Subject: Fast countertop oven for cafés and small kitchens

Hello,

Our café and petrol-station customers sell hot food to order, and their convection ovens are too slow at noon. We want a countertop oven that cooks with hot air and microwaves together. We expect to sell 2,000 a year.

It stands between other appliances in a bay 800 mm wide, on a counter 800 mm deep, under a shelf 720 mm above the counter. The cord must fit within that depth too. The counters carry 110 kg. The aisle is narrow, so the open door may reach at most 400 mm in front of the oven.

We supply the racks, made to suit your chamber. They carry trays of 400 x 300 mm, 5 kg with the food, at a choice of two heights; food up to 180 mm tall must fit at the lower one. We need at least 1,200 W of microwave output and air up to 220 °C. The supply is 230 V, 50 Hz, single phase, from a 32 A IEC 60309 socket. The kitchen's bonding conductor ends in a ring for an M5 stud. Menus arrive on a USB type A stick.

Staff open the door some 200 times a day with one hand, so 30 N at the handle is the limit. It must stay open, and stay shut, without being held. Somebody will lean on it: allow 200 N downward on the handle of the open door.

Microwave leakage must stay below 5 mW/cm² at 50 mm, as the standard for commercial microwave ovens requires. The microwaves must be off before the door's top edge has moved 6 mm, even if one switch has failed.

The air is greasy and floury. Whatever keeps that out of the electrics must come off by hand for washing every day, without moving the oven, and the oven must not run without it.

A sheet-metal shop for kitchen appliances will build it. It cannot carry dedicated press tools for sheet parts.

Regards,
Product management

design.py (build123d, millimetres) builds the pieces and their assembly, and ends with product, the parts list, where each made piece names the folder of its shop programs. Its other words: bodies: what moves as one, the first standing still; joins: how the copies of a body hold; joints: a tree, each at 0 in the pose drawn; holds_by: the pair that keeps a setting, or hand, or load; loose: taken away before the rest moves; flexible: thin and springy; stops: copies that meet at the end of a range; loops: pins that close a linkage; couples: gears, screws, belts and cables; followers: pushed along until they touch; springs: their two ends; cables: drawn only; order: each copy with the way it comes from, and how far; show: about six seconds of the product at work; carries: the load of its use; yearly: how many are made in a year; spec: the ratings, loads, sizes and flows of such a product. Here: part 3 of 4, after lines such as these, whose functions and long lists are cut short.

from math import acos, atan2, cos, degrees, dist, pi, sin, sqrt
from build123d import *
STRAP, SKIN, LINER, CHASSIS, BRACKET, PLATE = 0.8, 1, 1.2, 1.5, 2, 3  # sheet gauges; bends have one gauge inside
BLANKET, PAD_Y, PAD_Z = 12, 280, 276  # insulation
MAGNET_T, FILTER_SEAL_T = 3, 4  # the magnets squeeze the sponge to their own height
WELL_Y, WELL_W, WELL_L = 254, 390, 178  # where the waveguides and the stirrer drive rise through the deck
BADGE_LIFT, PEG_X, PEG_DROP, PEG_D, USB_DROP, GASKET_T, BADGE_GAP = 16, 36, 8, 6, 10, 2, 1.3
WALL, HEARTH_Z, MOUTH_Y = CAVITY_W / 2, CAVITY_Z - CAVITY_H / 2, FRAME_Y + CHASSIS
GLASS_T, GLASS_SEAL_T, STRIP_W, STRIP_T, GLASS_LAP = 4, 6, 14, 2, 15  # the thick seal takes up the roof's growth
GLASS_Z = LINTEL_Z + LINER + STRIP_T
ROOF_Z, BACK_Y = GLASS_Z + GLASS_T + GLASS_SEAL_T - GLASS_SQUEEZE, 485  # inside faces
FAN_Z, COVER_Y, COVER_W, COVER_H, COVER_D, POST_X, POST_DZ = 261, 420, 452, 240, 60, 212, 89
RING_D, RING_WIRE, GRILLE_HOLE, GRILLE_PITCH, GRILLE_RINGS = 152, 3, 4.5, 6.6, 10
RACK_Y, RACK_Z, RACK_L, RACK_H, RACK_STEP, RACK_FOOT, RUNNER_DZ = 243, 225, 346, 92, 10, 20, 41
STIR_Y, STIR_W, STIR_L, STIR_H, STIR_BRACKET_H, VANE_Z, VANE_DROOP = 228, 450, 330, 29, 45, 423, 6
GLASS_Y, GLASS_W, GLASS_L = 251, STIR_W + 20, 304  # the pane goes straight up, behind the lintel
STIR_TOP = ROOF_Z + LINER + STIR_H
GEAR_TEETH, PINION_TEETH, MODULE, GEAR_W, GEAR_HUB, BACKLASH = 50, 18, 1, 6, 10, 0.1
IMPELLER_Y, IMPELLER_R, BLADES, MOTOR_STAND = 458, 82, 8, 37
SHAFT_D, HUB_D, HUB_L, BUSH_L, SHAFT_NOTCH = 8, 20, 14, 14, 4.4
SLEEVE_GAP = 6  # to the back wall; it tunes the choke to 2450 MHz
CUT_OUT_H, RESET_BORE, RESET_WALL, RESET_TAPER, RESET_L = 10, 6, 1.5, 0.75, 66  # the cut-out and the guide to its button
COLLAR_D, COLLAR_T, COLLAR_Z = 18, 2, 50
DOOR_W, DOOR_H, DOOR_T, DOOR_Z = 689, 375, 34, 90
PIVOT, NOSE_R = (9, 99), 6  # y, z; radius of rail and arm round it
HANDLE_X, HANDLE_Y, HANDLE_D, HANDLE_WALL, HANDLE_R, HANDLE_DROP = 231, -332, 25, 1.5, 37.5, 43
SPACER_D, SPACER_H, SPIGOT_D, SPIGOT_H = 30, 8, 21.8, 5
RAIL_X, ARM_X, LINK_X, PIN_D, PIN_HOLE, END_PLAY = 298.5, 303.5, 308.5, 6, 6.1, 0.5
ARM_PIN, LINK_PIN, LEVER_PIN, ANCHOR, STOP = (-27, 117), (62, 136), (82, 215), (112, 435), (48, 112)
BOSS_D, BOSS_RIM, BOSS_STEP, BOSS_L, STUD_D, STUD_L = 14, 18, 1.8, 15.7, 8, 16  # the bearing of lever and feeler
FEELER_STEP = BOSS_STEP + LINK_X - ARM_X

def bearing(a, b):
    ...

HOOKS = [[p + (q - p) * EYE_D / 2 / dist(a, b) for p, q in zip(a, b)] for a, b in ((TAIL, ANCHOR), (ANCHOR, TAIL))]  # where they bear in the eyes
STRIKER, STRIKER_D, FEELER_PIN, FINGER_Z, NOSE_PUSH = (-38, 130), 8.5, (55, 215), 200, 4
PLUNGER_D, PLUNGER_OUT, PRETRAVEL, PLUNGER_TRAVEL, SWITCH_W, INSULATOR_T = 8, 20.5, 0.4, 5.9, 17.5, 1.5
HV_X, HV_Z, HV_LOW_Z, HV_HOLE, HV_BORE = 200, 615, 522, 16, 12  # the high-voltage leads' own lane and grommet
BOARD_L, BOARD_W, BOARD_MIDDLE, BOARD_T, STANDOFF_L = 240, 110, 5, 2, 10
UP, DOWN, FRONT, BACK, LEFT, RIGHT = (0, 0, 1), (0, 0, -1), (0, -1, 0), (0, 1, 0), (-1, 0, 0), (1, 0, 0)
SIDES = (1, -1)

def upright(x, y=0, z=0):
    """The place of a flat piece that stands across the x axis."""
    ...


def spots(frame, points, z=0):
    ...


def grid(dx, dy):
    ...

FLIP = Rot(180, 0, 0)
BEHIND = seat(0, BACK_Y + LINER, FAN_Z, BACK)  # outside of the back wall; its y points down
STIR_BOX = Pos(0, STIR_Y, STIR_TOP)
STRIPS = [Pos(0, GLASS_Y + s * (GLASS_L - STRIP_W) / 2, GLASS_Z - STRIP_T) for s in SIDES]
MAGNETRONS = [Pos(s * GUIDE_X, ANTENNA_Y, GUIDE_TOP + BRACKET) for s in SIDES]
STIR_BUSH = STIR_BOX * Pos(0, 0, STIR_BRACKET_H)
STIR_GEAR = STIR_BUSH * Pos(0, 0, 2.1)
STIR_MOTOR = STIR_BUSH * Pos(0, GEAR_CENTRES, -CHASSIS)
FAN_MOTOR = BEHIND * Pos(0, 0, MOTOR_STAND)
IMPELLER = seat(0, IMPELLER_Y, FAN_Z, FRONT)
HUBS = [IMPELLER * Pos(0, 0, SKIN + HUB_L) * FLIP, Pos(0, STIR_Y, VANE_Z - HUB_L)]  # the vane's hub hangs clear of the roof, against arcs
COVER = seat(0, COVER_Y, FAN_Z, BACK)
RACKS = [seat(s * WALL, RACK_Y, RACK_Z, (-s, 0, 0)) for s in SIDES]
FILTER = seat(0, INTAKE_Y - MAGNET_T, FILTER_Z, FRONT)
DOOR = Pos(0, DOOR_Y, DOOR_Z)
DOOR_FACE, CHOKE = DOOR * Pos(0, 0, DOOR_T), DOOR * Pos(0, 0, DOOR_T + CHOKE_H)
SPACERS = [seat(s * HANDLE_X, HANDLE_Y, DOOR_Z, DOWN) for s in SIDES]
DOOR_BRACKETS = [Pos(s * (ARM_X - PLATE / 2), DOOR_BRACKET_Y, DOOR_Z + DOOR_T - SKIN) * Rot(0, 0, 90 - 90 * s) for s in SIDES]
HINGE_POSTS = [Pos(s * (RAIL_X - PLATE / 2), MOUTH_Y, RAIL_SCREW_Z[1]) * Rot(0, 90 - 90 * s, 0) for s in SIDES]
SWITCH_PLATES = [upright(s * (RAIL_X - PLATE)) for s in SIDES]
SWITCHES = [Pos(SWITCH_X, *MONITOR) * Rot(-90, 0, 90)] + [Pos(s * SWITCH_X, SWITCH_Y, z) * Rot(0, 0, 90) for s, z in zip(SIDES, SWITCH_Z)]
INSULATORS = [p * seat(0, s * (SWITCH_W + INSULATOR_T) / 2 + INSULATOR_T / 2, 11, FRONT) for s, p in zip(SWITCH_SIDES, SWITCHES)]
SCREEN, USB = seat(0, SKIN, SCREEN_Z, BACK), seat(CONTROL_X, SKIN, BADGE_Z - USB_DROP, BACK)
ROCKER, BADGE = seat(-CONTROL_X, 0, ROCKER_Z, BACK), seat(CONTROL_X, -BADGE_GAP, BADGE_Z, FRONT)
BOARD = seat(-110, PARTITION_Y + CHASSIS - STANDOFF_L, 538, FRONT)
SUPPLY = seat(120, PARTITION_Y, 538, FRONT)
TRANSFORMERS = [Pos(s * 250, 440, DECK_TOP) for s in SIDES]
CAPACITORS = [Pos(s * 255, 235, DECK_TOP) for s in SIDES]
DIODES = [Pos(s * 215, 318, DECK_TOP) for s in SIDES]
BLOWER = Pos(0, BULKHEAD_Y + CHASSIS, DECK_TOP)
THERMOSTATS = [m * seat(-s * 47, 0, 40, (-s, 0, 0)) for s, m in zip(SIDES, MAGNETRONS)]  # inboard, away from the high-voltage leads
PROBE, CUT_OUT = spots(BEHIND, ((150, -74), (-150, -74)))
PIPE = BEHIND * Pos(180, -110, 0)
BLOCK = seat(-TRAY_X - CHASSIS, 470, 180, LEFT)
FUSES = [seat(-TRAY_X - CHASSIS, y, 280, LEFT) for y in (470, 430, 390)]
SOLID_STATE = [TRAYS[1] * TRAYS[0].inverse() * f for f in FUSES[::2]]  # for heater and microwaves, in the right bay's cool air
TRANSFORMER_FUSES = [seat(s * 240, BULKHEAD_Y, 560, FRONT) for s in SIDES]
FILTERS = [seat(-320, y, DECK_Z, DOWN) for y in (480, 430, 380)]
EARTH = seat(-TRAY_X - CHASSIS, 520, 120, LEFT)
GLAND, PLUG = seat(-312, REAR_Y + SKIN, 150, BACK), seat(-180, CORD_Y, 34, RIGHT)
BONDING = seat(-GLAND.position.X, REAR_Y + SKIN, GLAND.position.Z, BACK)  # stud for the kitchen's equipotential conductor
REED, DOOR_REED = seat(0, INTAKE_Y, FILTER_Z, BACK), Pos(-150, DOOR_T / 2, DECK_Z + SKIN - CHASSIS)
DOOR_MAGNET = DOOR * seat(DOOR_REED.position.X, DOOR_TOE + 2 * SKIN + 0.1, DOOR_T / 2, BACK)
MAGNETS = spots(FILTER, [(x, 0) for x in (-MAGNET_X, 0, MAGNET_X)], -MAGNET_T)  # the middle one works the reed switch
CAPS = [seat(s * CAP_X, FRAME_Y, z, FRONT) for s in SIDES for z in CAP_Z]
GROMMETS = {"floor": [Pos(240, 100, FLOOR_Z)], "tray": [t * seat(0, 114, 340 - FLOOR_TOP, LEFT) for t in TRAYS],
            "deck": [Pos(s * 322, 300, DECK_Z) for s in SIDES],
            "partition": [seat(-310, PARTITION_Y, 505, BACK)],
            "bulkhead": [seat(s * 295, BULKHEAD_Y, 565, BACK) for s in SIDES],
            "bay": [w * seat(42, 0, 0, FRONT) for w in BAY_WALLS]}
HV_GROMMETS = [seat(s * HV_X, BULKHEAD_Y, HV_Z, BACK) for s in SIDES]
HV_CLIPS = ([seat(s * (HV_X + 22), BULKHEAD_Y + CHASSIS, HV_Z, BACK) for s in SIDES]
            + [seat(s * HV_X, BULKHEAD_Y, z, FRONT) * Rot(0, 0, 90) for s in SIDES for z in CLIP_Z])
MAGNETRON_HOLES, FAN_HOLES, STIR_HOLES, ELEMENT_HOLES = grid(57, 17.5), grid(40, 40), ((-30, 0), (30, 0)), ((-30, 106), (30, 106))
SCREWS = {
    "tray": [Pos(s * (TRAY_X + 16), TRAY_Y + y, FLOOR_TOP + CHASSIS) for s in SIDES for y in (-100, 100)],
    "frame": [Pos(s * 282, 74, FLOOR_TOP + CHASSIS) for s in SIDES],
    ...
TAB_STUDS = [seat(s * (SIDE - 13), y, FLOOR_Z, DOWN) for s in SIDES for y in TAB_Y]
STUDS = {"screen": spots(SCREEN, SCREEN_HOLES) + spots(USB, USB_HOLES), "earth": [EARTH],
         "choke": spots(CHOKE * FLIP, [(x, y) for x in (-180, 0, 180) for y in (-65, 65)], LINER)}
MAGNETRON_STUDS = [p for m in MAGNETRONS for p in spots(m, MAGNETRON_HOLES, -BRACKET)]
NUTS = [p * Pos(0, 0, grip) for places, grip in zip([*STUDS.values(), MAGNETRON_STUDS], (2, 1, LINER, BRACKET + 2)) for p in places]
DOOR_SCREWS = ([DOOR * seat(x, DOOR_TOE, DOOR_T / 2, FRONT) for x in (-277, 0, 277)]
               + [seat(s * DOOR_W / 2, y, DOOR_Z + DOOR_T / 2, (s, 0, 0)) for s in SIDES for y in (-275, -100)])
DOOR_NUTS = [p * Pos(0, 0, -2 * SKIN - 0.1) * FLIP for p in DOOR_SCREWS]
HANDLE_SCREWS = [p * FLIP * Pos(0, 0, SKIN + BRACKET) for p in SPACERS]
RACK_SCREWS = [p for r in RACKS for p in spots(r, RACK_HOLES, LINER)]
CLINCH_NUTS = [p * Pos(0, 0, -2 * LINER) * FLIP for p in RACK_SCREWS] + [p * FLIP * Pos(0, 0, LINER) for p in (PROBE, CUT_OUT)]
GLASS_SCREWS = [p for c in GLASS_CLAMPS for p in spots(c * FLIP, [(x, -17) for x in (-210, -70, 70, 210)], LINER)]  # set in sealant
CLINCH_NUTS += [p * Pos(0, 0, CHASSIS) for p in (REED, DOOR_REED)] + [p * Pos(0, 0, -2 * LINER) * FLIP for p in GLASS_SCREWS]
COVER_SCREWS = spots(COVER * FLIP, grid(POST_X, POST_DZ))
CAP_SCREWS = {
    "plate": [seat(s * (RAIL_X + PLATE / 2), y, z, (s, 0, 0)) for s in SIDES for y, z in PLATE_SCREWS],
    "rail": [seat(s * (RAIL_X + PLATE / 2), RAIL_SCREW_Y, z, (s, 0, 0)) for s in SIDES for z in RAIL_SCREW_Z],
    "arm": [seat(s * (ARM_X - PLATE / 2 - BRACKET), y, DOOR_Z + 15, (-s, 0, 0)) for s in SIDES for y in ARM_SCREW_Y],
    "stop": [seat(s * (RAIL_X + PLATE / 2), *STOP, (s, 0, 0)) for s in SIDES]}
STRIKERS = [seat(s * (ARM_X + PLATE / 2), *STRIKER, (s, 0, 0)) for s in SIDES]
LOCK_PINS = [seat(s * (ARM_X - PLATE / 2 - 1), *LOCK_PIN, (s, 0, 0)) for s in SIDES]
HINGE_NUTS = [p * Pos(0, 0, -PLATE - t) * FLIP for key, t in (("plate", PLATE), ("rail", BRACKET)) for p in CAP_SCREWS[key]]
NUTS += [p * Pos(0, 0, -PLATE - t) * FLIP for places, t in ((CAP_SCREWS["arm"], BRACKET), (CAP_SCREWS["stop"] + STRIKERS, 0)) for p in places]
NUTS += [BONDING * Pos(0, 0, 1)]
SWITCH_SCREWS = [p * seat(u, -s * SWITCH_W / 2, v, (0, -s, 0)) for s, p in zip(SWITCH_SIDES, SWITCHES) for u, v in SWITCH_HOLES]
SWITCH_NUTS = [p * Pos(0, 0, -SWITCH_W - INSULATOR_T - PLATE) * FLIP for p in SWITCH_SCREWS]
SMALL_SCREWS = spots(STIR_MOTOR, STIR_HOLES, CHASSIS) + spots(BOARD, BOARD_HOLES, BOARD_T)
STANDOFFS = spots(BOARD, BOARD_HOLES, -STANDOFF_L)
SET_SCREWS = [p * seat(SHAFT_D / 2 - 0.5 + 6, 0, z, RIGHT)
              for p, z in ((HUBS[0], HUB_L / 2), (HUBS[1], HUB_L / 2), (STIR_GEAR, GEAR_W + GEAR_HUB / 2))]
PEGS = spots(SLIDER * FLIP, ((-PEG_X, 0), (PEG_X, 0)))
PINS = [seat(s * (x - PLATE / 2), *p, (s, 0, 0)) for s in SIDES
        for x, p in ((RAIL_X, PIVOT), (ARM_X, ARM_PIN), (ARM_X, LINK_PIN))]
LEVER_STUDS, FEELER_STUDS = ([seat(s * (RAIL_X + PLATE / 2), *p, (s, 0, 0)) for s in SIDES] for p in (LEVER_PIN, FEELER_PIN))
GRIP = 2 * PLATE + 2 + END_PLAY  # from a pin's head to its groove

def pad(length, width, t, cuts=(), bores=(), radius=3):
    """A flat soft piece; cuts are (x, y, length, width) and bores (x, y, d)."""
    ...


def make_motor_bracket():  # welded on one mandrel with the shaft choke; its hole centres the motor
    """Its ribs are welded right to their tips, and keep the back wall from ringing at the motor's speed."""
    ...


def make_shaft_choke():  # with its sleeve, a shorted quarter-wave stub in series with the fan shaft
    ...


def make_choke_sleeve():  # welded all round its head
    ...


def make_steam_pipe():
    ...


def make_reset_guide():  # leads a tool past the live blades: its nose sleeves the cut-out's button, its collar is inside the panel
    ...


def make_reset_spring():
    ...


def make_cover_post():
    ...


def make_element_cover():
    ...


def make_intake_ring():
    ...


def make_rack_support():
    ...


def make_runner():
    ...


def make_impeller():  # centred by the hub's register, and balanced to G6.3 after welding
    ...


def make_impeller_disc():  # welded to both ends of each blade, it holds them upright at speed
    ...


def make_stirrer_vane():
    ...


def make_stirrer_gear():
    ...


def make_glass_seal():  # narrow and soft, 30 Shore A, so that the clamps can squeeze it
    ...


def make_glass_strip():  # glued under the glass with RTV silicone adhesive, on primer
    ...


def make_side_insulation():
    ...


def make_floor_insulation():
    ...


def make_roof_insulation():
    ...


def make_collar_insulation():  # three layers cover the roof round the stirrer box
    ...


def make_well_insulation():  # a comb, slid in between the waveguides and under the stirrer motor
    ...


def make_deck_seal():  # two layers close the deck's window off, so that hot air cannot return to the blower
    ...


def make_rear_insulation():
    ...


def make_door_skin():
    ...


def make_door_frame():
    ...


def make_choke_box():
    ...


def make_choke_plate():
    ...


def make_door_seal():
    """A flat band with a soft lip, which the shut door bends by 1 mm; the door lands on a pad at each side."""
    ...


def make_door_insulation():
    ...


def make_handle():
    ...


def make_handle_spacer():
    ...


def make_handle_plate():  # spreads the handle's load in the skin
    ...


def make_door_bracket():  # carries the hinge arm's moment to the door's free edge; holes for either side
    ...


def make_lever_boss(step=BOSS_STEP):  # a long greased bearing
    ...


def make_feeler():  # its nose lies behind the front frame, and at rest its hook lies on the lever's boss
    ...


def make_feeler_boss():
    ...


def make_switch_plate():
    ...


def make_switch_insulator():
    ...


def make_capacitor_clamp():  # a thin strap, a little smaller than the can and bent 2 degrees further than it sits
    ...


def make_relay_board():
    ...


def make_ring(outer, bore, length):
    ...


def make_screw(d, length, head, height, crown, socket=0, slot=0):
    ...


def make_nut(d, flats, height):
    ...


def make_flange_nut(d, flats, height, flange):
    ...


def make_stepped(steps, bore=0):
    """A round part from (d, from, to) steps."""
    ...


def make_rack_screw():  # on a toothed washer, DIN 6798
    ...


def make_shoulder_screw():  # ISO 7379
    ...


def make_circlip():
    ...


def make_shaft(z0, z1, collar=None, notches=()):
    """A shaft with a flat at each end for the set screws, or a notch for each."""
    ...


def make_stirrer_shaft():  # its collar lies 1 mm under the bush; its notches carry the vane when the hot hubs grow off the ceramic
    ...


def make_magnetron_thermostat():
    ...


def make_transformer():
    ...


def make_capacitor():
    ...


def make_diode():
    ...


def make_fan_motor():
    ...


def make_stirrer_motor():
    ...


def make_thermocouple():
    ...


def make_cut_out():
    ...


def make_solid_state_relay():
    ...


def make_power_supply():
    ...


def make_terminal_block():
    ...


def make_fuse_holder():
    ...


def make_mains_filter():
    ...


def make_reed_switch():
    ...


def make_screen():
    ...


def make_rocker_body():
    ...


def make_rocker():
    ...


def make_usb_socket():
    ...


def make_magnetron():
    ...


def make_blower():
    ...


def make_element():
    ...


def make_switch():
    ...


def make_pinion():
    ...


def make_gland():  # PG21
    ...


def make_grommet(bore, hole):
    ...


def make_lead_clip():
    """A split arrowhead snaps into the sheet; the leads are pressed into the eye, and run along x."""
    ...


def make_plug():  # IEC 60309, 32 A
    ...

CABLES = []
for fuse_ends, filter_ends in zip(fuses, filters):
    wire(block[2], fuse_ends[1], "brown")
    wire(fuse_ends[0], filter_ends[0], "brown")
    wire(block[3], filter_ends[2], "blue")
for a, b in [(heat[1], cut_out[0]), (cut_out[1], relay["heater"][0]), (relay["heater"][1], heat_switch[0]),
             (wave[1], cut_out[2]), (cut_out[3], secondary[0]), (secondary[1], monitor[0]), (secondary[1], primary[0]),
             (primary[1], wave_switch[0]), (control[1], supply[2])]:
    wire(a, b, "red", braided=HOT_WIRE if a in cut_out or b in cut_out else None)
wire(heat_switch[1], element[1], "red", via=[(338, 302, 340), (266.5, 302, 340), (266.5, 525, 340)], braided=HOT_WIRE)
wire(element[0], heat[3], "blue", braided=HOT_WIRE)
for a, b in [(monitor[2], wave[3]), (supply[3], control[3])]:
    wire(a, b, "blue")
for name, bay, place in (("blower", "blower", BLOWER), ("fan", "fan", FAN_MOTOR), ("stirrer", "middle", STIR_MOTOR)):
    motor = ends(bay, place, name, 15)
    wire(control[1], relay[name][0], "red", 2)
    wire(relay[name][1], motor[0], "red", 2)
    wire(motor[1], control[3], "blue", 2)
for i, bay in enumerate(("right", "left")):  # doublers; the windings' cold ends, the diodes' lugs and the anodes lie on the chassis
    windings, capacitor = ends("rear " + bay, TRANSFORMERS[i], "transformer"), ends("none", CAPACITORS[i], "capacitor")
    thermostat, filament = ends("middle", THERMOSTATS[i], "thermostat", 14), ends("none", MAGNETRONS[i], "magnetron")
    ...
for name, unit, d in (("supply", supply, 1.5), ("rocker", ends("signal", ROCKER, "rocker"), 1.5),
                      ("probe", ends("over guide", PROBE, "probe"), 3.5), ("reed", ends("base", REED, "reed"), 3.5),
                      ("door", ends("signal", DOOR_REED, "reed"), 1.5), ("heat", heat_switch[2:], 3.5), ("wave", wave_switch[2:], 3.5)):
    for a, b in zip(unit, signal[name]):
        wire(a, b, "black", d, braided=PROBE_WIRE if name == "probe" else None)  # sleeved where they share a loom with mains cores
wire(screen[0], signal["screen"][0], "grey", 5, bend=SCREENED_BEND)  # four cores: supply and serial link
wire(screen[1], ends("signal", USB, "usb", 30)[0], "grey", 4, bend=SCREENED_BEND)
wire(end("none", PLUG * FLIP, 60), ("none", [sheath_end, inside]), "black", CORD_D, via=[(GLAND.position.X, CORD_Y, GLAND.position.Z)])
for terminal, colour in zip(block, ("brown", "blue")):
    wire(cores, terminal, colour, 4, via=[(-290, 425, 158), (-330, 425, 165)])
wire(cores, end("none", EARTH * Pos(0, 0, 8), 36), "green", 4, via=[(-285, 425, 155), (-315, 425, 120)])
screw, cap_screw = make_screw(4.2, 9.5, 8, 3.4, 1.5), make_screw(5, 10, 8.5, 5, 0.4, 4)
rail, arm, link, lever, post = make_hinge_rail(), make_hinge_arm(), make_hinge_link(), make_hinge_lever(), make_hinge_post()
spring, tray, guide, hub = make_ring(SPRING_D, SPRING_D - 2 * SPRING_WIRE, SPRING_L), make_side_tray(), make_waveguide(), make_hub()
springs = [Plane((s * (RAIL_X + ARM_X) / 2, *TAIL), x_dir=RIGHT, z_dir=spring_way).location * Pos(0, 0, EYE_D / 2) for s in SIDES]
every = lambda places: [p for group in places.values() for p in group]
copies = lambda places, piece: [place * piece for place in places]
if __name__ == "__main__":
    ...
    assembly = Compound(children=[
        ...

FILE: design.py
        BEHIND * make_motor_bracket(),  # Motor bracket-1
        BEHIND * make_shaft_choke(),  # Shaft choke-1
        BEHIND * Pos(0, 0, SLEEVE_GAP) * make_choke_sleeve(),  # Choke sleeve-1
        PIPE * make_steam_pipe(),  # Steam pipe-1
        CUT_OUT * Pos(0, 0, CUT_OUT_H) * make_reset_guide(),  # Reset guide-1

        CUT_OUT * Pos(0, 0, CUT_OUT_H + COLLAR_Z) * make_reset_spring(),  # Reset spring-1
        *copies(spots(COVER, grid(POST_X, POST_DZ), LINER), make_cover_post()),  # Cover post
        COVER * make_element_cover(),  # Element cover-1
        COVER * Pos(0, 0, -RING_WIRE / 2) * make_intake_ring(),  # Intake ring-1
        *copies(RACKS, make_rack_support()),  # Rack support
        *copies([p for r in RACKS for p in spots(r, ((0, -RUNNER_DZ), (0, RUNNER_DZ)), RACK_STEP)], make_runner()),  # Runner
        IMPELLER * Rot(0, 0, 180 / BLADES) * make_impeller(),  # Impeller-1
        IMPELLER * Pos(0, 0, -CHASSIS) * make_impeller_disc(),  # Impeller disc-1
        Pos(0, STIR_Y, VANE_Z) * make_stirrer_vane(),  # Stirrer vane-1
        *copies(HUBS, hub),  # Hub
        STIR_GEAR * make_stirrer_gear(),  # Stirrer gear-1
        Pos(0, GLASS_Y, GLASS_Z + GLASS_T) * make_glass_seal(),  # Glass seal-1
        Pos(0, GLASS_Y, GLASS_Z) * pad(GLASS_W, GLASS_L, GLASS_T),  # Stirrer glass-1
        *copies(STRIPS, make_glass_strip()),  # Glass strip
        *copies([upright(x, PAD_Y, PAD_Z) for x in (WALL + LINER, -WALL - LINER - BLANKET)], make_side_insulation()),  # Side insulation
        Pos(0, PAD_Y, HEARTH_Z - LINER - BLANKET) * make_floor_insulation(),  # Floor insulation-1
        STIR_BOX * make_roof_insulation(),  # Roof insulation-1
        *copies([Pos(0, (MOUTH_Y + BACK_Y) / 2, ROOF_Z + LINER + n * BLANKET) for n in range(3)], make_collar_insulation()),  # Collar insulation
        Pos(0, WELL_Y, STIR_TOP) * make_well_insulation(),  # Well insulation-1
        *copies([Pos(0, WELL_Y, STIR_TOP + n * BLANKET) for n in (1, 2)], make_deck_seal()),  # Deck seal
        BEHIND * make_rear_insulation(),  # Rear insulation-1
        DOOR * make_door_skin(),  # Door skin-1
        DOOR_FACE * make_door_frame(),  # Door frame-1
        CHOKE * Pos(0, 0, -LINER) * make_choke_box(),  # Choke box-1
        CHOKE * make_choke_plate(),  # Choke plate-1
        DOOR_FACE * make_door_seal(),  # Door seal-1
        *copies([DOOR * Pos(0, 0, SKIN + n * BLANKET) for n in (0, 1)], make_door_insulation()),  # Door insulation
        Pos(0, HANDLE_Y, DOOR_Z - SPACER_H) * make_handle(),  # Handle-1
        *copies(SPACERS, make_handle_spacer()),  # Handle spacer
        *copies([p * Pos(0, 0, -BRACKET / 2) for p in HANDLE_SCREWS], make_handle_plate()),  # Handle plate
        *copies(DOOR_BRACKETS, make_door_bracket()),  # Door bracket
        *copies(HINGE_POSTS, post),  # Hinge post
        *copies([upright(s * RAIL_X) for s in SIDES], rail),  # Hinge rail
        *copies([upright(s * ARM_X) for s in SIDES], arm),  # Hinge arm
        *copies([upright(s * LINK_X, *ARM_PIN) * Rot(0, 0, bearing(ARM_PIN, LINK_PIN)) for s in SIDES], link),  # Hinge link
        *copies([upright(s * ARM_X, *LEVER_PIN) for s in SIDES], lever),  # Hinge lever
        *copies([p * Pos(0, 0, ARM_X - RAIL_X - PLATE - BOSS_STEP) for p in LEVER_STUDS], make_lever_boss()),  # Lever boss
        *copies([upright(s * LINK_X) for s in SIDES], make_feeler()),  # Feeler
        *copies([p * Pos(0, 0, LINK_X - RAIL_X - PLATE - FEELER_STEP) for p in FEELER_STUDS], make_feeler_boss()),  # Feeler boss
        *copies(springs, spring),  # Door spring
        *copies(SWITCH_PLATES, make_switch_plate()),  # Switch plate
        *copies(INSULATORS, make_switch_insulator()),  # Switch insulator
        *copies(CAPACITORS, make_capacitor_clamp()),  # Capacitor clamp
        BOARD * make_relay_board(),  # Relay board-1
        SCREEN * make_screen(),  # Touch screen-1
        SCREEN * Pos(0, 0, -0.5) * pad(117, 89, 1.5, radius=0.5),  # Screen glass-1
        ROCKER * make_rocker_body(),  # Standby switch-1
        ROCKER * make_rocker(),  # Switch rocker-1
        USB * make_usb_socket(),  # USB socket-1
        *copies(MAGNETRONS, make_magnetron()),  # Magnetron
        *copies(THERMOSTATS, make_magnetron_thermostat()),  # Magnetron thermostat
        *copies(TRANSFORMERS, make_transformer()),  # HV transformer
        *copies(CAPACITORS, make_capacitor()),  # HV capacitor
        *copies(DIODES, make_diode()),  # HV diode
        BLOWER * make_blower(),  # Cooling blower-1
        FAN_MOTOR * make_fan_motor(),  # Convection motor-1
        FAN_MOTOR * make_shaft(IMPELLER_Y - SKIN - HUB_L - FAN_MOTOR.position.Y, 39.9),  # Convection motor shaft-1
        STIR_MOTOR * make_stirrer_motor(),  # Stirrer motor-1
        STIR_MOTOR * make_pinion(),  # Stirrer pinion-1
        Pos(0, STIR_Y, 0) * make_stirrer_shaft(),  # Stirrer shaft-1
        STIR_BUSH * make_stepped([(12.08, -BUSH_L, 0), (18, 0, 2)], SHAFT_D + 0.03),  # Stirrer bush-1
        BEHIND * make_element(),  # Heating element-1
        PROBE * make_thermocouple(),  # Thermocouple-1
        CUT_OUT * make_cut_out(),  # Overheat cut-out-1
        SOLID_STATE[0] * make_solid_state_relay(),  # Heater solid-state relay-1
        SOLID_STATE[1] * make_solid_state_relay(),  # Microwave solid-state relay-1
        SUPPLY * make_power_supply(),  # Power supply-1
        BLOCK * make_terminal_block(),  # Terminal block-1
        *copies(FUSES[:2], make_fuse_holder()),  # Power fuse
        FUSES[2] * make_fuse_holder(),  # Control fuse-1
        *copies(TRANSFORMER_FUSES, make_fuse_holder()),  # Transformer fuse
        *copies(FILTERS, make_mains_filter()),  # Mains filter
        *copies([REED, DOOR_REED], make_reed_switch()),  # Reed switch
        DOOR_MAGNET * make_ring(15, 0, MAGNET_T),  # Door magnet-1
        *copies(SWITCHES, make_switch()),  # Door switch
        *copies(SWITCHES, Pos(0, 0, -PLUNGER_OUT) * make_ring(PLUNGER_D, 0, 14)),  # Switch plunger
        GLAND * make_gland(),  # Cable gland-1
        GLAND * Pos(0, 0, -SKIN - 6) * make_nut(28.3, 36, 6),  # Gland nut-1
        PLUG * make_plug(),  # Mains plug-1
        *copies(every(GROMMETS), make_grommet(20, 24)),  # Grommet
        *copies(HV_GROMMETS, make_grommet(HV_BORE, HV_HOLE)),  # HV grommet
        *copies(HV_CLIPS, make_lead_clip()),  # HV lead clip
        *copies(CAPS, make_stepped([(16, 0, 1.5), (12, -CHASSIS, 0), (13, -4, -CHASSIS)])),  # Blanking cap
        *copies(PINS, make_stepped([(10, -1.5, 0), (PIN_D, 0, GRIP), (5, 0, GRIP + 1), (PIN_D, GRIP + 0.75, GRIP + 2)])),  # Hinge pin
        *copies([p * Pos(0, 0, PLATE) for p in PINS], make_ring(12, 6.2, 2)),  # Thrust washer
        *copies([p * Pos(0, 0, GRIP + 0.02) for p in PINS], make_circlip()),  # Circlip
        *copies(LEVER_STUDS + FEELER_STUDS, make_shoulder_screw()),  # Shoulder screw
        *copies([p * FLIP * Pos(0, 0, PLATE) for p in LEVER_STUDS + FEELER_STUDS], make_nut(6, 10, 7)),  # Lock nut
        *copies(every(SCREWS), screw),  # Sheet screw
        *copies(every(CAP_SCREWS), cap_screw),  # Cap screw, thread lock
        *copies(STRIKERS, make_screw(5, 8, STRIKER_D, 5, 0.4, 4)),  # Striker screw, thread lock
        *copies(LOCK_PINS, make_ring(PIN_D, 0, 10)),  # Lock pin
        *copies(HINGE_NUTS, make_stepped([(6.4, -0.9, 0), (8.7, 0, 2)], 5)),  # Hinge nut
        *copies(every(STUDS) + [BONDING], make_stepped([(6.5, 0, 0.8), (5, 0, 8)])),  # Weld stud
        *copies(MAGNETRON_STUDS, make_ring(5, 0, 10)),  # Clinch stud
        *copies(TAB_STUDS, make_ring(5, 0, 6)),  # Panel stud
        *copies(NUTS, make_flange_nut(5, 8, 5, 11.8)),  # Nut
        *copies(SWITCH_NUTS, make_flange_nut(4, 7, 4.6, 10)),  # Switch nut
        *copies([EARTH, BONDING], make_ring(12, 6.6, 1)),  # Earth terminal
        *copies([f * FLIP * Pos(0, 0, CHASSIS) for f in FILTERS], make_nut(8, 13, 6.8)),  # Filter nut
        *copies(spots(BEHIND, ELEMENT_HOLES), make_nut(12, 18, 10.8)),  # Element nut
        *copies(DOOR_SCREWS, make_screw(3, 6, 5.7, 1.65, 1.3, 2)),  # Door screw, thread lock
        *copies(DOOR_NUTS, make_stepped([(4.2, -0.9, 0), (6.3, 0, 1.5)], 3)),  # Door nut
        *copies(HANDLE_SCREWS, make_screw(6, 12, 10.5, 3.3, 2.6, 4)),  # Handle screw, thread lock
        *copies(RACK_SCREWS + GLASS_SCREWS, make_rack_screw()),  # Rack screw, lock washer

        *copies(CLINCH_NUTS, make_stepped([(8.7, -0.9, 0), (11, 0, 4)], 6)),  # Clinch nut
        *copies([p * Rot(0, 0, -20) for p in COVER_SCREWS], make_screw(8, 12, 21, 3.7, 1.5, slot=2)),  # Cover screw
        *copies(SWITCH_SCREWS, make_screw(4, 30, 8, 3.1, 1.5)),  # Switch screw, thread lock
        *copies(SMALL_SCREWS, make_screw(3, 6, 5.6, 2.4, 1.1)),  # Small screw, thread lock
        *copies(STANDOFFS, make_ring(4.2, 3, STANDOFF_L)),  # Standoff
        *copies(SET_SCREWS, make_stepped([(4, -6, 0)])),  # Set screw, thread lock
        *copies(PEGS, make_screw(2.2, 6.5, 4.2, 1.8, 0.8)),  # Badge screw
    ])


def made(material, finish, *names):
    return {name: {"folder": name.lower().replace(" ", "_"), "material": material, "finish": finish} for name in names}


def bought(what, material, finish, grams, *threads):
    return {"bought": what, "material": material, "finish": finish, "grams": grams, "threads": list(threads)}


def thread(male, d, pitch, z0, z1, at=(0, 0)):
    return {"male": male, "d": d, "pitch": pitch, "from": [*at, z0], "to": [*at, z1]}


def some(name, *numbers):
    return [f"{name}-{n}" for n in numbers]


def all_of(name, places):
    return some(name, *range(1, len(places) + 1))


def put(names, way=None, travel=900):
    """A step of assembly; several ways make a path from the piece's place outward."""
    step = {"put": names.split(", ") if isinstance(names, str) else names}
    return step | ({"path": way} if isinstance(way, list) else {"from": way, "travel": travel} if way else {})


def group(name, steps, way=None):
    return [{"group": name, "steps": steps}, put("@" + name, way)]


def fit(name, places, first=1, travel=20):
    """Steps for fasteners, each along its own axis."""
    ways = {}
    for n, place in enumerate(places, first):
        ways.setdefault(tuple(round(c, 3) + 0 for c in place.z_axis.direction), []).append(f"{name}-{n}")
    return [put(names, way, travel) for way, names in ways.items()]


def first(sets, key):
    return 1 + sum(len(sets[k]) for k in list(sets)[:list(sets).index(key)])


def screws(*keys):
    return [step for k in keys for step in fit("Sheet screw", SCREWS[k], first(SCREWS, k))]


def cap_screws(key):
    return fit("Cap screw, thread lock", CAP_SCREWS[key], first(CAP_SCREWS, key))


def set_screw(n):
    return put(some("Set screw, thread lock", n), RIGHT, 20)


def hinge(n, s):
    """One hinge, pinned together on the bench."""
    a, b, c = range(3 * n - 2, 3 * n + 1)
    out, back = (s, 0, 0), (-s, 0, 0)
    return [put(f"Hinge rail-{n}"), put(some("Cap screw, thread lock", 14 + n), out), put(f"Nut-{25 + n}", back),
            put(f"Hinge pin-{a}", back), put(f"Thrust washer-{a}", out),
            *group(f"arm {n}", [put(f"Hinge arm-{n}"), put(f"Hinge pin-{b}", back),
                                put(some("Striker screw, thread lock", n), out), put(f"Nut-{27 + n}", back)], out),
            *group(f"lever {n}", [put(f"Hinge lever-{n}"), put(f"Lever boss-{n}", back), put(f"Hinge pin-{c}", back),
                                  put(f"Lock pin-{n}", out)], out),
            *group(f"feeler {n}", [put(f"Feeler-{n}"), put(f"Feeler boss-{n}", back)], out),
            put(some("Shoulder screw", n, n + 2), out), put(some("Lock nut", n, n + 2), back),
            put(some("Thrust washer", b, c), out), put(f"Hinge link-{n}", out), put(some("Circlip", a, b, c), FRONT, 15)]


def joined(how, host, names):
    return [[name, host, how] for name in (names.split(", ") if isinstance(names, str) else names)]


STEEL, STAINLESS, FERRITIC = "mild steel S235", "stainless steel 304", "stainless steel 430"
FAN_UNIT = "convection motor 230 V 120 W 2800 rpm with run capacitor"
STIR_UNIT = "synchronous gear motor 230 V 4 W 60 rpm with pinion"
SCREEN_UNIT, ROCKER_UNIT = "5.7 inch touch screen module 24 V 4 W with toughened cover glass", "rocker switch 22 x 30, snap-in"
SWITCH_UNIT = "large microswitch, change-over, 250 V 20 A, plunger with 5.5 over-travel and 0.05 differential"
product = {
    "name": "High-speed combination microwave convection oven",
    "yearly": 2000,
    "pieces": {
        **made(STAINLESS, "stainless steel", "Base", "Filter carrier", "Air filter", "Right panel", "Left panel", "Top panel", "Rear panel",
               "Motor box", "Fascia", "Badge slider", "Front frame", "Cavity tub", "Cavity back", "Stirrer box", "Waveguide", "Magnetron plate",
               "Stirrer bracket", "Motor bracket", "Shaft choke", "Steam pipe", "Cover post", "Rack support",
               "Runner", "Impeller", "Stirrer vane", "Hub", "Door skin", "Door frame", "Choke box", "Choke plate", "Handle", "Handle spacer",
               "Handle plate", "Door bracket", "Hinge post", "Impeller disc", "Choke sleeve", "Lintel", "Glass clamp", "Badge guide",
               "Reset spring"),
        **made(STAINLESS, "#747474 paint", "Element cover", "Intake ring"),
        **made(FERRITIC, "stainless steel", "Intake plate", "Floor", "Side tray", "Deck", "Partition", "Bulkhead", "Bay wall"),
        "Capacitor clamp": {"folder": "capacitor_clamp", "material": FERRITIC, "finish": "stainless steel", "flexible": True},
        **made("wear steel 450 HB", "zinc steel", "Hinge rail", "Hinge arm", "Hinge link", "Hinge lever"),
        **made(STEEL, "zinc steel", "Switch plate", "Lever boss", "Feeler", "Feeler boss"),
        **made("spring steel", "steel", "Door spring"),
        **made("brass C360", "brass", "Stirrer gear"),
        **made("silicone", "#8e0b10 rubber", "Door seal", "Glass seal", "Glass strip"),
        **made("silicone", "black rubber", "Counter seal"),
        **made("foam", "white rubber", "Badge gasket", "Filter seal"),
        **made("felt", "aluminium", "Side insulation", "Floor insulation", "Roof insulation", "Rear insulation", "Door insulation",
               "Deck seal", "Collar insulation", "Well insulation"),
        **made("PET", "white plastic", "Screen overlay", "Switch insulator"),
        **made("ABS", "white plastic", "Badge"),
        **made("PPS-GF40", "black plastic", "Reset guide"),
        **made("FR4", "green plastic", "Relay board"),
        "Stirrer glass": bought("glass-ceramic pane 470 x 304 x 4", "glass", "clear", 1430),
        "Stirrer shaft": bought("ground alumina shaft 8 mm with two notches and a collar", "ceramic", "white ceramic", 17),
        "Stirrer bush": bought("flanged bush 8 x 12 x 16, knurled under the flange", "sintered bronze", "bronze", 10),
        "Touch screen": bought(SCREEN_UNIT, "PC", "white plastic", 300),
        "Screen glass": bought(SCREEN_UNIT, "toughened glass", "#d5dcda plastic", 40),
        "Standby switch": bought(ROCKER_UNIT, "PA6", "#2b2b2b plastic", 12),
        "Switch rocker": bought(ROCKER_UNIT, "PA6", "#383838 plastic", 3),
        "USB socket": bought("USB type A panel socket", "PBT-GF30", "black plastic", 10),
        "Magnetron": bought("magnetron 2450 MHz 700 W with mesh gasket", STEEL, "zinc steel", 900,
                            *[{"male": False, "d": 4, "pitch": 0.7, "from": [s * 47, 0, 40], "to": [s * 40.5, 0, 40]} for s in SIDES]),
        "Magnetron thermostat": bought("thermostat 150 C 16 A, M4 stud", STEEL, "black plastic", 10, thread(True, 4, 0.7, 0, -5)),
        "HV transformer": bought("magnetron transformer 230 V 1200 VA, 2100 V and 3.3 V", STEEL, "dark grey paint", 4800),  # class H, 180 C
        "HV capacitor": bought("capacitor 0.88 uF 2500 V with bleed resistor", "aluminium", "aluminium", 180),
        "HV diode": bought("diode 12 kV 0.5 A with earth lug", "bakelite", "black plastic", 8),
        "Cooling blower": bought("twin centrifugal blower 230 V 90 W with run capacitor", STEEL, "zinc steel", 2400),
        "Convection motor": bought(FAN_UNIT, STEEL, "zinc steel", 2200),
        "Convection motor shaft": bought(FAN_UNIT, STAINLESS, "stainless steel", 45),
        "Stirrer motor": bought(STIR_UNIT, STEEL, "zinc steel", 100, *[thread(False, 3, 0.5, 0, -3, p) for p in STIR_HOLES]),
        "Stirrer pinion": bought(STIR_UNIT, STEEL, "steel", 15),
        "Heating element": bought("sheathed heating element 230 V 3200 W, four coils", STAINLESS, "blackened steel", 750,
                                  *[thread(True, 12, 1.75, -LINER, 12, p) for p in ELEMENT_HOLES]),
        "Thermocouple": bought("type K thermocouple probe, M6", STAINLESS, "stainless steel", 20, thread(True, 6, 1, 0, -7)),
        "Overheat cut-out": bought("two-pole thermal cut-out 300 C 20 A, manual reset, M6 stud", "ceramic", "white ceramic", 30, thread(True, 6, 1, 0, -7)),
        "Heater solid-state relay": bought("solid-state relay 230 V 25 A, zero switching, 24 V input, on heat sink", "aluminium", "black paint", 190),
        "Microwave solid-state relay": bought("solid-state relay 230 V 50 A, peak switching, 24 V input, on heat sink", "aluminium", "black paint", 190),
        "Power supply": bought("enclosed power supply 230 V to 24 V 50 W", "aluminium", "aluminium", 230),
        "Terminal block": bought("mains terminal block 41 A", "bakelite", "brown plastic", 50),
        "Power fuse": bought("fuse holder with 16 A fuse", "bakelite", "black plastic", 35),
        "Control fuse": bought("fuse holder with 7 A fuse", "bakelite", "black plastic", 35),
        "Transformer fuse": bought("fuse holder with 10 A fuse", "bakelite", "black plastic", 35),
        "Mains filter": bought("mains filter 250 V 16 A, 0.47 uF capacitor and 1 mH choke, M8 earth stud", "PBT-GF30", "white plastic", 80,
                               thread(True, 8, 1.25, 0, -10)),
        "Reed switch": bought("reed switch 24 V 0.5 A, threaded M6", "PA6", "black plastic", 1, thread(True, 6, 1, 0.5, CHASSIS + 4)),
        "Door switch": bought(SWITCH_UNIT, "PBT-GF30", "black plastic", 45),
        "Switch plunger": bought(SWITCH_UNIT, STAINLESS, "stainless steel", 5),
        "Cable gland": bought("cable gland PG21 with cord grip", "PA6", "black plastic", 25, thread(True, 28.3, 1.588, 0, -11)),
        "Gland nut": bought("lock nut PG21", "PA6", "black plastic", 5, thread(False, 28.3, 1.588, 0, 6)),
        "Mains plug": bought("mains plug IEC 60309 32 A 230 V", "PA6", "blue plastic", 220),
        "Grommet": bought("rubber grommet 20 x 24", "rubber EPDM", "black rubber", 2),
        "HV grommet": bought("silicone grommet 12 x 16", "silicone", "white rubber", 1),
        "HV lead clip": bought("push-in stand-off cable clip, 25 high, for a 4.8 hole", "PA6 V0", "white plastic", 1),
        "Blanking cap": bought("push-in blanking cap 12 mm", "silicone", "light grey plastic", 1),
        "Hinge pin": bought("grooved clevis pin 6 x 10.5, hardened", "steel C45", "zinc steel", 3),
        "Shoulder screw": bought("shoulder screw ISO 7379 8 x 16, M6", "alloy steel 42CrMo4", "blackened steel", 13, thread(True, 6, 1, 0, -11)),
        "Thrust washer": bought("thrust washer 6 x 12 x 2", "phosphor bronze", "bronze", 1.5),
        "Weld stud": bought("weld stud M5 x 8", STAINLESS, "stainless steel", 1.3, thread(True, 5, 0.8, 0.8, 8)),
        "Nut": bought("serrated flange nut DIN 6923 M5", STAINLESS, "stainless steel", 1.8, thread(False, 5, 0.8, 0, 5)),
        "Switch nut": bought("serrated flange nut M4", STAINLESS, "stainless steel", 1.2, thread(False, 4, 0.7, 0, 4.6)),
        "Earth terminal": bought("earth ring terminal 6.6", "brass C260", "brass", 0.6),
        "Cover screw": bought("slotted large-head screw DIN 921 M8 x 12", STAINLESS, "stainless steel", 16, thread(True, 8, 1.25, 0, -12)),
        "Rack screw, lock washer": bought("button head screw M6 x 8 with captive toothed lock washer", STAINLESS, "blackened steel", 3.5,
                                          thread(True, 6, 1, 0, -7.3)),
        "Door screw, thread lock": {"bought": "ISO7380 M3x6", "material": STAINLESS, "finish": "blackened steel"},
        # clinch fasteners of the kind sold for stainless sheet, 32 HRC or more; the sheet is ordered annealed, 90 HRB at most
        **{name: {"bought": size, "material": "hardened stainless steel A286", "finish": "stainless steel"} for name, size in {
            "Clinch nut": "CLINCH M6", "Hinge nut": "CLINCH M5", "Door nut": "CLINCH M3", "Clinch stud": "STUD M5x10",
            "Panel stud": "STUD M5x6"}.items()},
        "Standoff": {"bought": "STANDOFF M3x10", "material": "hardened stainless steel 420", "finish": "stainless steel"},
        **{name: {"bought": size} for name, size in {
            "Filter magnet": "MAGNET 15x3", "Door magnet": "MAGNET 15x3",
            "Circlip": "DIN6799 5", "Sheet screw": "TAPPING 4.2x9.5", "Cap screw, thread lock": "ISO4762 M5x10",
            "Striker screw, thread lock": "ISO4762 M5x8", "Lock pin": "ISO2338 6x10",
            "Lock nut": "ISO7040 M6", "Filter nut": "ISO4032 M8", "Element nut": "ISO4032 M12",
            "Handle screw, thread lock": "ISO7380 M6x12", "Switch screw, thread lock": "ISO7045 M4x30",
            "Small screw, thread lock": "ISO7045 M3x6", "Badge screw": "TAPPING 2.2x6.5",
            "Set screw, thread lock": "ISO4026 M4x6"}.items()}},  # set screws: stainless, with a high-temperature lock
    "bodies": {
        "body": [],
        "door": ["Door skin-1", "Door frame-1", "Choke box-1", "Choke plate-1", "Door seal-1", "Handle-1", "Door magnet-1",
                 *some("Nut", 22, 23, 24, 25, 28, 29), *all_of("Striker screw, thread lock", STRIKERS),
                 *[n for name in ("Door insulation", "Handle spacer", "Handle plate", "Handle screw, thread lock", "Door bracket", "Hinge arm")
                   for n in some(name, 1, 2)],
                 *all_of("Door screw, thread lock", DOOR_SCREWS), *all_of("Door nut", DOOR_NUTS), *some("Cap screw, thread lock", 11, 12, 13, 14),
                 *[n for name in ("Weld stud", "Nut") for n in some(name, *range(8, 14))],
                 *[n for name in ("Hinge pin", "Thrust washer", "Circlip") for n in some(name, 2, 5)]],
        **{f"link {n}": [f"Hinge link-{n}"] for n in (1, 2)},
        **{f"lever {n}": [f"Hinge lever-{n}", f"Lever boss-{n}", f"Lock pin-{n}", f"Hinge pin-{3 * n}", f"Thrust washer-{3 * n}", f"Circlip-{3 * n}"]
           for n in (1, 2)},
        **{f"feeler {n}": [f"Feeler-{n}", f"Feeler boss-{n}"] for n in (1, 2)},
        **{f"plunger {n}": [f"Switch plunger-{n}"] for n in (1, 2, 3)},
        "fan": ["Convection motor shaft-1", "Impeller-1", "Impeller disc-1", "Hub-1", "Set screw, thread lock-1"],
        "pinion": ["Stirrer pinion-1"],
        "stirrer": ["Stirrer shaft-1", "Stirrer gear-1", "Stirrer vane-1", "Hub-2", "Set screw, thread lock-2", "Set screw, thread lock-3"],
        "rocker": ["Switch rocker-1"],
        "filter": ["Air filter-1", "Filter seal-1", *all_of("Filter magnet", MAGNETS)],
        "badge": ["Badge-1", "Badge slider-1", "Badge screw-1", "Badge screw-2"]},
    "joins": [  # laps are spot welded, edges and corners TIG welded
        *joined("weld", "Base-1", "Intake plate-1, Floor-1, Filter carrier-1"),
        *joined("weld", "Deck-1", "Partition-1, Bulkhead-1"),
        *joined("weld", "Cavity back-1", ["Cavity tub-1", "Stirrer box-1", "Motor bracket-1", "Shaft choke-1", "Steam pipe-1", "Front frame-1",
                                          *some("Cover post", 1, 2, 3, 4)]),
        *joined("weld", "Stirrer box-1", "Waveguide-1, Waveguide-2, Stirrer bracket-1"),
        *joined("weld", "Front frame-1", "Cavity tub-1, Hinge post-1, Hinge post-2, Lintel-1"),
        *joined("weld", "Lintel-1", "Cavity tub-1, Cavity back-1"),
        *joined("weld", "Door frame-1", "Choke box-1, Door bracket-1, Door bracket-2"),
        *joined("weld", "Handle-1", "Handle spacer-1, Handle spacer-2"),
        *joined("weld", "Fascia-1", ["Badge guide-1", *some("Weld stud", *range(1, 7))]),
        *joined("weld", "Choke plate-1", some("Weld stud", *range(8, 14))),
        *[[f"Magnetron plate-{n}", f"Waveguide-{n}", "weld"] for n in (1, 2)],
        *[[f"Lever boss-{n}", f"Hinge lever-{n}", "weld"] for n in (1, 2)],
        *[[f"Feeler boss-{n}", f"Feeler-{n}", "weld"] for n in (1, 2)],
        ["Bay wall-1", "Side tray-2", "weld"], ["Bay wall-2", "Side tray-1", "weld"], ["Choke sleeve-1", "Shaft choke-1", "weld"],
        *[[f"Runner-{n}", f"Rack support-{(n + 1) // 2}", "weld"] for n in (1, 2, 3, 4)],
        *joined("weld", "Rear panel-1", "Motor box-1, Weld stud-14"),
        ["Weld stud-7", "Side tray-1", "weld"], ["Intake ring-1", "Element cover-1", "weld"],
        *joined("weld", "Impeller-1", "Hub-1, Impeller disc-1"), ["Hub-2", "Stirrer vane-1", "weld"],
        *[[f"Lock pin-{n}", f"Hinge lever-{n}", "press"] for n in (1, 2)],
        *joined("press", "Base-1", all_of("Panel stud", TAB_STUDS)),
        *joined("press", "Cavity tub-1", some("Clinch nut", *range(1, 9))),
        *joined("press", "Cavity back-1", some("Clinch nut", 9, 10, *range(13, 21))),
        *joined("press", "Door frame-1", all_of("Door nut", DOOR_NUTS)),
        *[join for n in (1, 2) for join in joined("press", f"Switch plate-{n}", some("Hinge nut", 2 * n - 1, 2 * n))
          + joined("press", f"Hinge post-{n}", some("Hinge nut", 3 * n + 2, 3 * n + 3, 3 * n + 4))
          + joined("press", f"Magnetron plate-{n}", some("Clinch stud", *range(4 * n - 3, 4 * n + 1)))],
        *joined("press", "Partition-1", all_of("Standoff", STANDOFFS)),
        *joined("snap", "Front frame-1", all_of("Blanking cap", CAPS)),
        *joined("snap", "Bulkhead-1", all_of("HV lead clip", HV_CLIPS)),
        ["Clinch nut-12", "Fascia-1", "press"],
        ["Stirrer bush-1", "Stirrer bracket-1", "press"], ["Clinch nut-11", "Intake plate-1", "press"], ["Standby switch-1", "Fascia-1", "snap"],
        *joined("glue", "Cavity tub-1", "Side insulation-1, Side insulation-2, Floor insulation-1"),
        *joined("glue", "Cavity back-1", "Rear insulation-1, Collar insulation-1"),
        *joined("glue", "Collar insulation-2", "Collar insulation-1, Collar insulation-3"),
        *joined("glue", "Stirrer box-1", "Roof insulation-1, Well insulation-1"),
        *joined("glue", "Deck seal-1", "Roof insulation-1, Deck seal-2"),
        *joined("glue", "Fascia-1", "Screen overlay-1, Badge gasket-1"),
        *joined("glue", "Air filter-1", ["Filter seal-1", *all_of("Filter magnet", MAGNETS)]),
        ["Door magnet-1", "Door frame-1", "glue"], *joined("glue", "Door insulation-1", "Door skin-1, Door insulation-2"),
        # the silicone adhesive is a neutral-cure RTV, food grade, for 260 C; the faces are degreased, and steel and glass get a silane primer
        *joined("glue", "Stirrer glass-1", "Glass seal-1, Glass strip-1, Glass strip-2"),  # silicone adhesive on primer
        ["Glass seal-1", "Cavity back-1", "glue"], ["Door seal-1", "Door frame-1", "glue"],  # silicone adhesive on primer
        ["Counter seal-1", "Base-1", "glue"],  # silicone adhesive on primer
        *[[f"Capacitor clamp-{n}", f"HV capacitor-{n}", "clamp"] for n in (1, 2)]],
    "joints": [
        {"name": "door", "type": "hinge", "on": "body", "moves": "door", "at": [0, *PIVOT], "axis": LEFT, "range": [0, 90]},
        # links and levers have no range of their own: the door turns them by 82 and 40 degrees
        *[{"name": f"link {n}", "type": "hinge", "on": "door", "moves": f"link {n}", "at": [s * LINK_X, *ARM_PIN], "axis": RIGHT}
          for n, s in enumerate(SIDES, 1)],
        *[{"name": f"lever {n}", "type": "hinge", "on": "body", "moves": f"lever {n}", "at": [s * ARM_X, *LEVER_PIN], "axis": RIGHT}
          for n, s in enumerate(SIDES, 1)],
        *[{"name": f"feeler {n}", "type": "hinge", "on": "body", "moves": f"feeler {n}", "at": [s * LINK_X, *FEELER_PIN], "axis": RIGHT,
           "range": [0, 4]} for n, s in enumerate(SIDES, 1)],
        *[{"name": f"plunger {n}", "type": "slide", "on": "body", "moves": f"plunger {n}", "at": list(p.position),
           "axis": list(p.z_axis.direction), "range": [0, PLUNGER_TRAVEL]} for n, p in enumerate(SWITCHES, 1)],
        {"name": "fan", "type": "hinge", "on": "body", "moves": "fan", "at": list(IMPELLER.position), "axis": BACK},
        {"name": "stirrer motor", "type": "hinge", "on": "body", "moves": "pinion", "at": list(STIR_MOTOR.position), "axis": UP},
        {"name": "stirrer", "type": "hinge", "on": "body", "moves": "stirrer", "at": list(STIR_GEAR.position), "axis": UP},
        {"name": "rocker", "type": "hinge", "on": "body", "moves": "rocker", "at": list(ROCKER.position), "axis": LEFT, "range": [0, 16],
         "holds_by": ["Switch rocker-1", "Standby switch-1"]},
        # the filter has no track: it sticks by its three magnets and is pulled straight off
        {"name": "filter", "type": "slide", "on": "body", "moves": "filter", "at": list(FILTER.position), "axis": FRONT, "range": [0, 40],
         "loose": True, "holds_by": ["Filter magnet-2", "Intake plate-1"]},
        {"name": "badge", "type": "slide", "on": "body", "moves": "badge", "at": list(BADGE.position), "axis": UP, "range": [0, BADGE_LIFT],
         "holds_by": ["Badge gasket-1", "Badge-1"]}],
    "stops": [*[{"joint": "door", "at": 0, "between": [f"Hinge lever-{n}", f"Cap screw, thread lock-{14 + n}"]} for n in (1, 2)],
              *[{"joint": f"feeler {n}", "at": 0, "between": [f"Feeler-{n}", f"Lever boss-{n}"]} for n in (1, 2)],
              {"joint": "door", "at": 90, "between": ["Door seal-1", "Front frame-1"]},
              *[{"joint": "badge", "at": at, "between": ["Badge-1", "Fascia-1"]} for at in (0, BADGE_LIFT)]],
    "loops": [{"between": [f"link {n}", f"lever {n}"], "at": [s * LINK_X, *LINK_PIN], "axis": RIGHT} for n, s in enumerate(SIDES, 1)],
    "couples": [{"follows": "stirrer", "drive": "stirrer motor", "ratio": -PINION_TEETH / GEAR_TEETH,
                 "between": ["Stirrer gear-1", "Stirrer pinion-1"]}],
    "followers": [*[{"joint": f"feeler {n}", "between": [f"Feeler-{n}", f"Striker screw, thread lock-{n}"], "toward": -1} for n in (1, 2)],
                  *[{"joint": f"plunger {n}", "between": [f"Switch plunger-{n}", pusher], "toward": -1}
                    for n, pusher in enumerate(("Hinge link-1", "Feeler-1", "Feeler-2"), 1)]],
    "springs": [{"copy": f"Door spring-{n}", "from": [f"lever {n}", [s * ARM_X, *HOOKS[0]]], "to": ["body", [s * RAIL_X, *HOOKS[1]]]}
                for n, s in enumerate(SIDES, 1)],

    "cables": CABLES,
    "order": [
        put("Base-1"), put(all_of("Panel stud", TAB_STUDS), UP),
        *group("intake", [put("Intake plate-1"), put("Clinch nut-11", BACK)], FRONT), put("Floor-1", UP),
        put("Filter carrier-1", FRONT), put("Counter seal-1", DOWN, 20), put("Reed switch-1", BACK), put("Grommet-1", UP),
        *group("cavity", [
            put("Cavity back-1"), put("Clinch nut-9, Clinch nut-10", FRONT), put(some("Clinch nut", *range(13, 21)), UP),
            put(some("Cover post", 1, 2, 3, 4), FRONT), *group("shaft choke", [put("Shaft choke-1"), put("Choke sleeve-1", BACK)], BACK),
            put("Steam pipe-1", BACK), put("Motor bracket-1", BACK),
            *group("feed", [put("Stirrer box-1"), put("Stirrer bracket-1", UP),
                            *[step for n in (1, 2) for step in group(f"guide {n}", [
                                put(f"Magnetron plate-{n}"), put(some("Clinch stud", *range(4 * n - 3, 4 * n + 1)), DOWN),
                                put(f"Waveguide-{n}", DOWN)], UP)]], UP),
            *group("tub", [put("Cavity tub-1"), *fit("Clinch nut", CLINCH_NUTS[:8])], FRONT),
            *group("frame", [put("Front frame-1"), put("Lintel-1", BACK), *[step for n, s in enumerate(SIDES, 1) for step in group(
                f"post {n}", [put(f"Hinge post-{n}"), put(some("Hinge nut", 3 * n + 2, 3 * n + 3, 3 * n + 4), (-s, 0, 0))], BACK)]], FRONT)], UP),
        *screws("frame", "foot"),
        put("Well insulation-1", BACK), put("Stirrer bush-1", UP), put("Stirrer motor-1, Stirrer pinion-1", [(0, 0, -12), (0, 100, 0), (0, 0, 100)]),
        *fit("Small screw, thread lock", SMALL_SCREWS[:2]),
        *group("vane", [put("Stirrer vane-1"), put("Hub-2", DOWN), put("Stirrer shaft-1", UP), set_screw(2)],
               [(0, 0, -120), (0, -400, 0)]),
        put("Stirrer gear-1", UP), set_screw(3),
        *group("glass", [put("Stirrer glass-1"), put("Glass seal-1", UP), put("Glass strip-1, Glass strip-2", DOWN)],
               [(0, 0, -20), (0, -470, 0)]),
        *[put(names, [(0, 0, -30), (0, -450, 0)]) for names in ("Glass clamp-1, Glass clamp-2", some("Rack screw, lock washer", *range(9, 17)))],
        *[put(f"Collar insulation-{n}", UP) for n in (1, 2, 3)],
        put("Floor insulation-1", RIGHT), put("Side insulation-1", RIGHT), put("Side insulation-2", LEFT),
        put("Roof insulation-1", UP), put("Deck seal-1", UP), put("Deck seal-2", UP), put("Rear insulation-1", BACK),
        put("Heating element-1", FRONT), put("Element nut-1, Element nut-2, Thermocouple-1, Overheat cut-out-1", BACK),
        put("Convection motor-1, Convection motor shaft-1", BACK), *screws("fan motor"),
        *group("impeller", [put("Impeller-1"), put("Impeller disc-1", BACK), put("Hub-1", FRONT)], FRONT), set_screw(1),
        *group("cover", [put("Element cover-1"), put("Intake ring-1", FRONT)], FRONT), *fit("Cover screw", COVER_SCREWS),
        *[step for n, s in enumerate(SIDES, 1) for step in [
            *group(f"rack {n}", [put(f"Rack support-{n}"), put(some("Runner", 2 * n - 1, 2 * n), (-s, 0, 0))], [(-s * 8, 0, 0), (0, -450, 0)]),
            *group(f"hinge {n}", hinge(n, s), [(0, 290, 0), (0, 0, 10), (s * 100, 0, 0)]),
            *group(f"plate {n}", [put(f"Switch plate-{n}"), put(some("Hinge nut", 2 * n - 1, 2 * n), (-s, 0, 0))],
                   [(0, 200, 0), (0, 0, 10), (s * 100, 0, 0)])]],
        put(some("Rack screw, lock washer", 1, 2, 3, 4), [(-30, 0, 0), (0, -450, 0)]),
        put(some("Rack screw, lock washer", 5, 6, 7, 8), [(30, 0, 0), (0, -450, 0)]),
        *cap_screws("rail"), *cap_screws("plate"), *fit("Blanking cap", CAPS),
        put("Switch insulator-1, Switch insulator-2", RIGHT), put("Switch insulator-3", LEFT),
        *[put(f"Door switch-{n}, Switch plunger-{n}", way) for n, way in ((1, RIGHT), (2, RIGHT), (3, LEFT))],
        *fit("Switch screw, thread lock", SWITCH_SCREWS, travel=35), *fit("Switch nut", SWITCH_NUTS, travel=10),
        *group("mains tray", [put("Side tray-1"), put("Bay wall-2", FRONT), put("Weld stud-7", LEFT), put("Grommet-10", FRONT),
                              put("Earth terminal-1, Grommet-2", LEFT), put("Nut-7", LEFT),
                              put("Terminal block-1, Power fuse-1, Power fuse-2, Control fuse-1", LEFT), *screws("block")], UP),
        *group("relay tray", [put("Side tray-2"), put("Bay wall-1", FRONT), put("Grommet-9", FRONT), put("Grommet-3", RIGHT),
                              put("Heater solid-state relay-1, Microwave solid-state relay-1", RIGHT), *screws("solid state")], UP),
        *screws("tray"),
        *group("deck", [put("Deck-1"), *group("partition", [put("Partition-1"), put(all_of("Standoff", STANDOFFS), BACK)], UP),
                        put("Bulkhead-1", UP), put("Grommet-4, Grommet-5", UP), put("Grommet-6", FRONT), put("Grommet-7, Grommet-8", FRONT, 30),
                        put(all_of("Mains filter", FILTERS), DOWN), put(all_of("Filter nut", FILTERS), UP)], UP),
        *screws("deck front", "deck"), put("Transformer fuse-1, Transformer fuse-2", FRONT, 30), *screws("fuse"),
        put("Magnetron-1, Magnetron-2", [(0, 0, 32), (0, -20, 0), (0, 0, 200)]), put(some("Nut", *range(14, 22)), UP),
        *fit("Magnetron thermostat", THERMOSTATS),
        put(["Cooling blower-1", *[n for name in ("HV transformer", "HV capacitor", "HV diode") for n in some(name, 1, 2)]], UP),
        put("Capacitor clamp-1, Capacitor clamp-2", UP), *screws("power"),
        put(all_of("HV grommet", HV_GROMMETS), FRONT, 30), *fit("HV lead clip", HV_CLIPS),
        put("Relay board-1, Power supply-1", FRONT), *fit("Small screw, thread lock", SMALL_SCREWS[2:], 3), *screws("supply"),
        *group("inner door", [
            put("Door frame-1"), *fit("Door nut", DOOR_NUTS), put("Door bracket-1, Door bracket-2", DOWN), put("Choke box-1", UP),
            put("Door magnet-1", DOWN), put("Door seal-1", UP),
            *group("choke", [put("Choke plate-1"), put(some("Weld stud", *range(8, 14)), DOWN)], UP),
            put(some("Nut", *range(8, 14)), DOWN)], UP),
        *cap_screws("arm"), *fit("Nut", NUTS[21:25], 22),
        *group("outer door", [put("Door skin-1"), *group("handle", [put("Handle-1"), put("Handle spacer-1, Handle spacer-2", UP)], DOWN),
                              put("Handle plate-1, Handle plate-2", UP), *fit("Handle screw, thread lock", HANDLE_SCREWS),
                              put("Door insulation-1", UP), put("Door insulation-2", UP)],
               [(0, -19, 0), (0, 0, -40), (0, -400, 0)]),
        *fit("Door screw, thread lock", DOOR_SCREWS),
        put("Door spring-1", RIGHT), put("Door spring-2", LEFT),  # hooked on with the door shut, before the switches are set
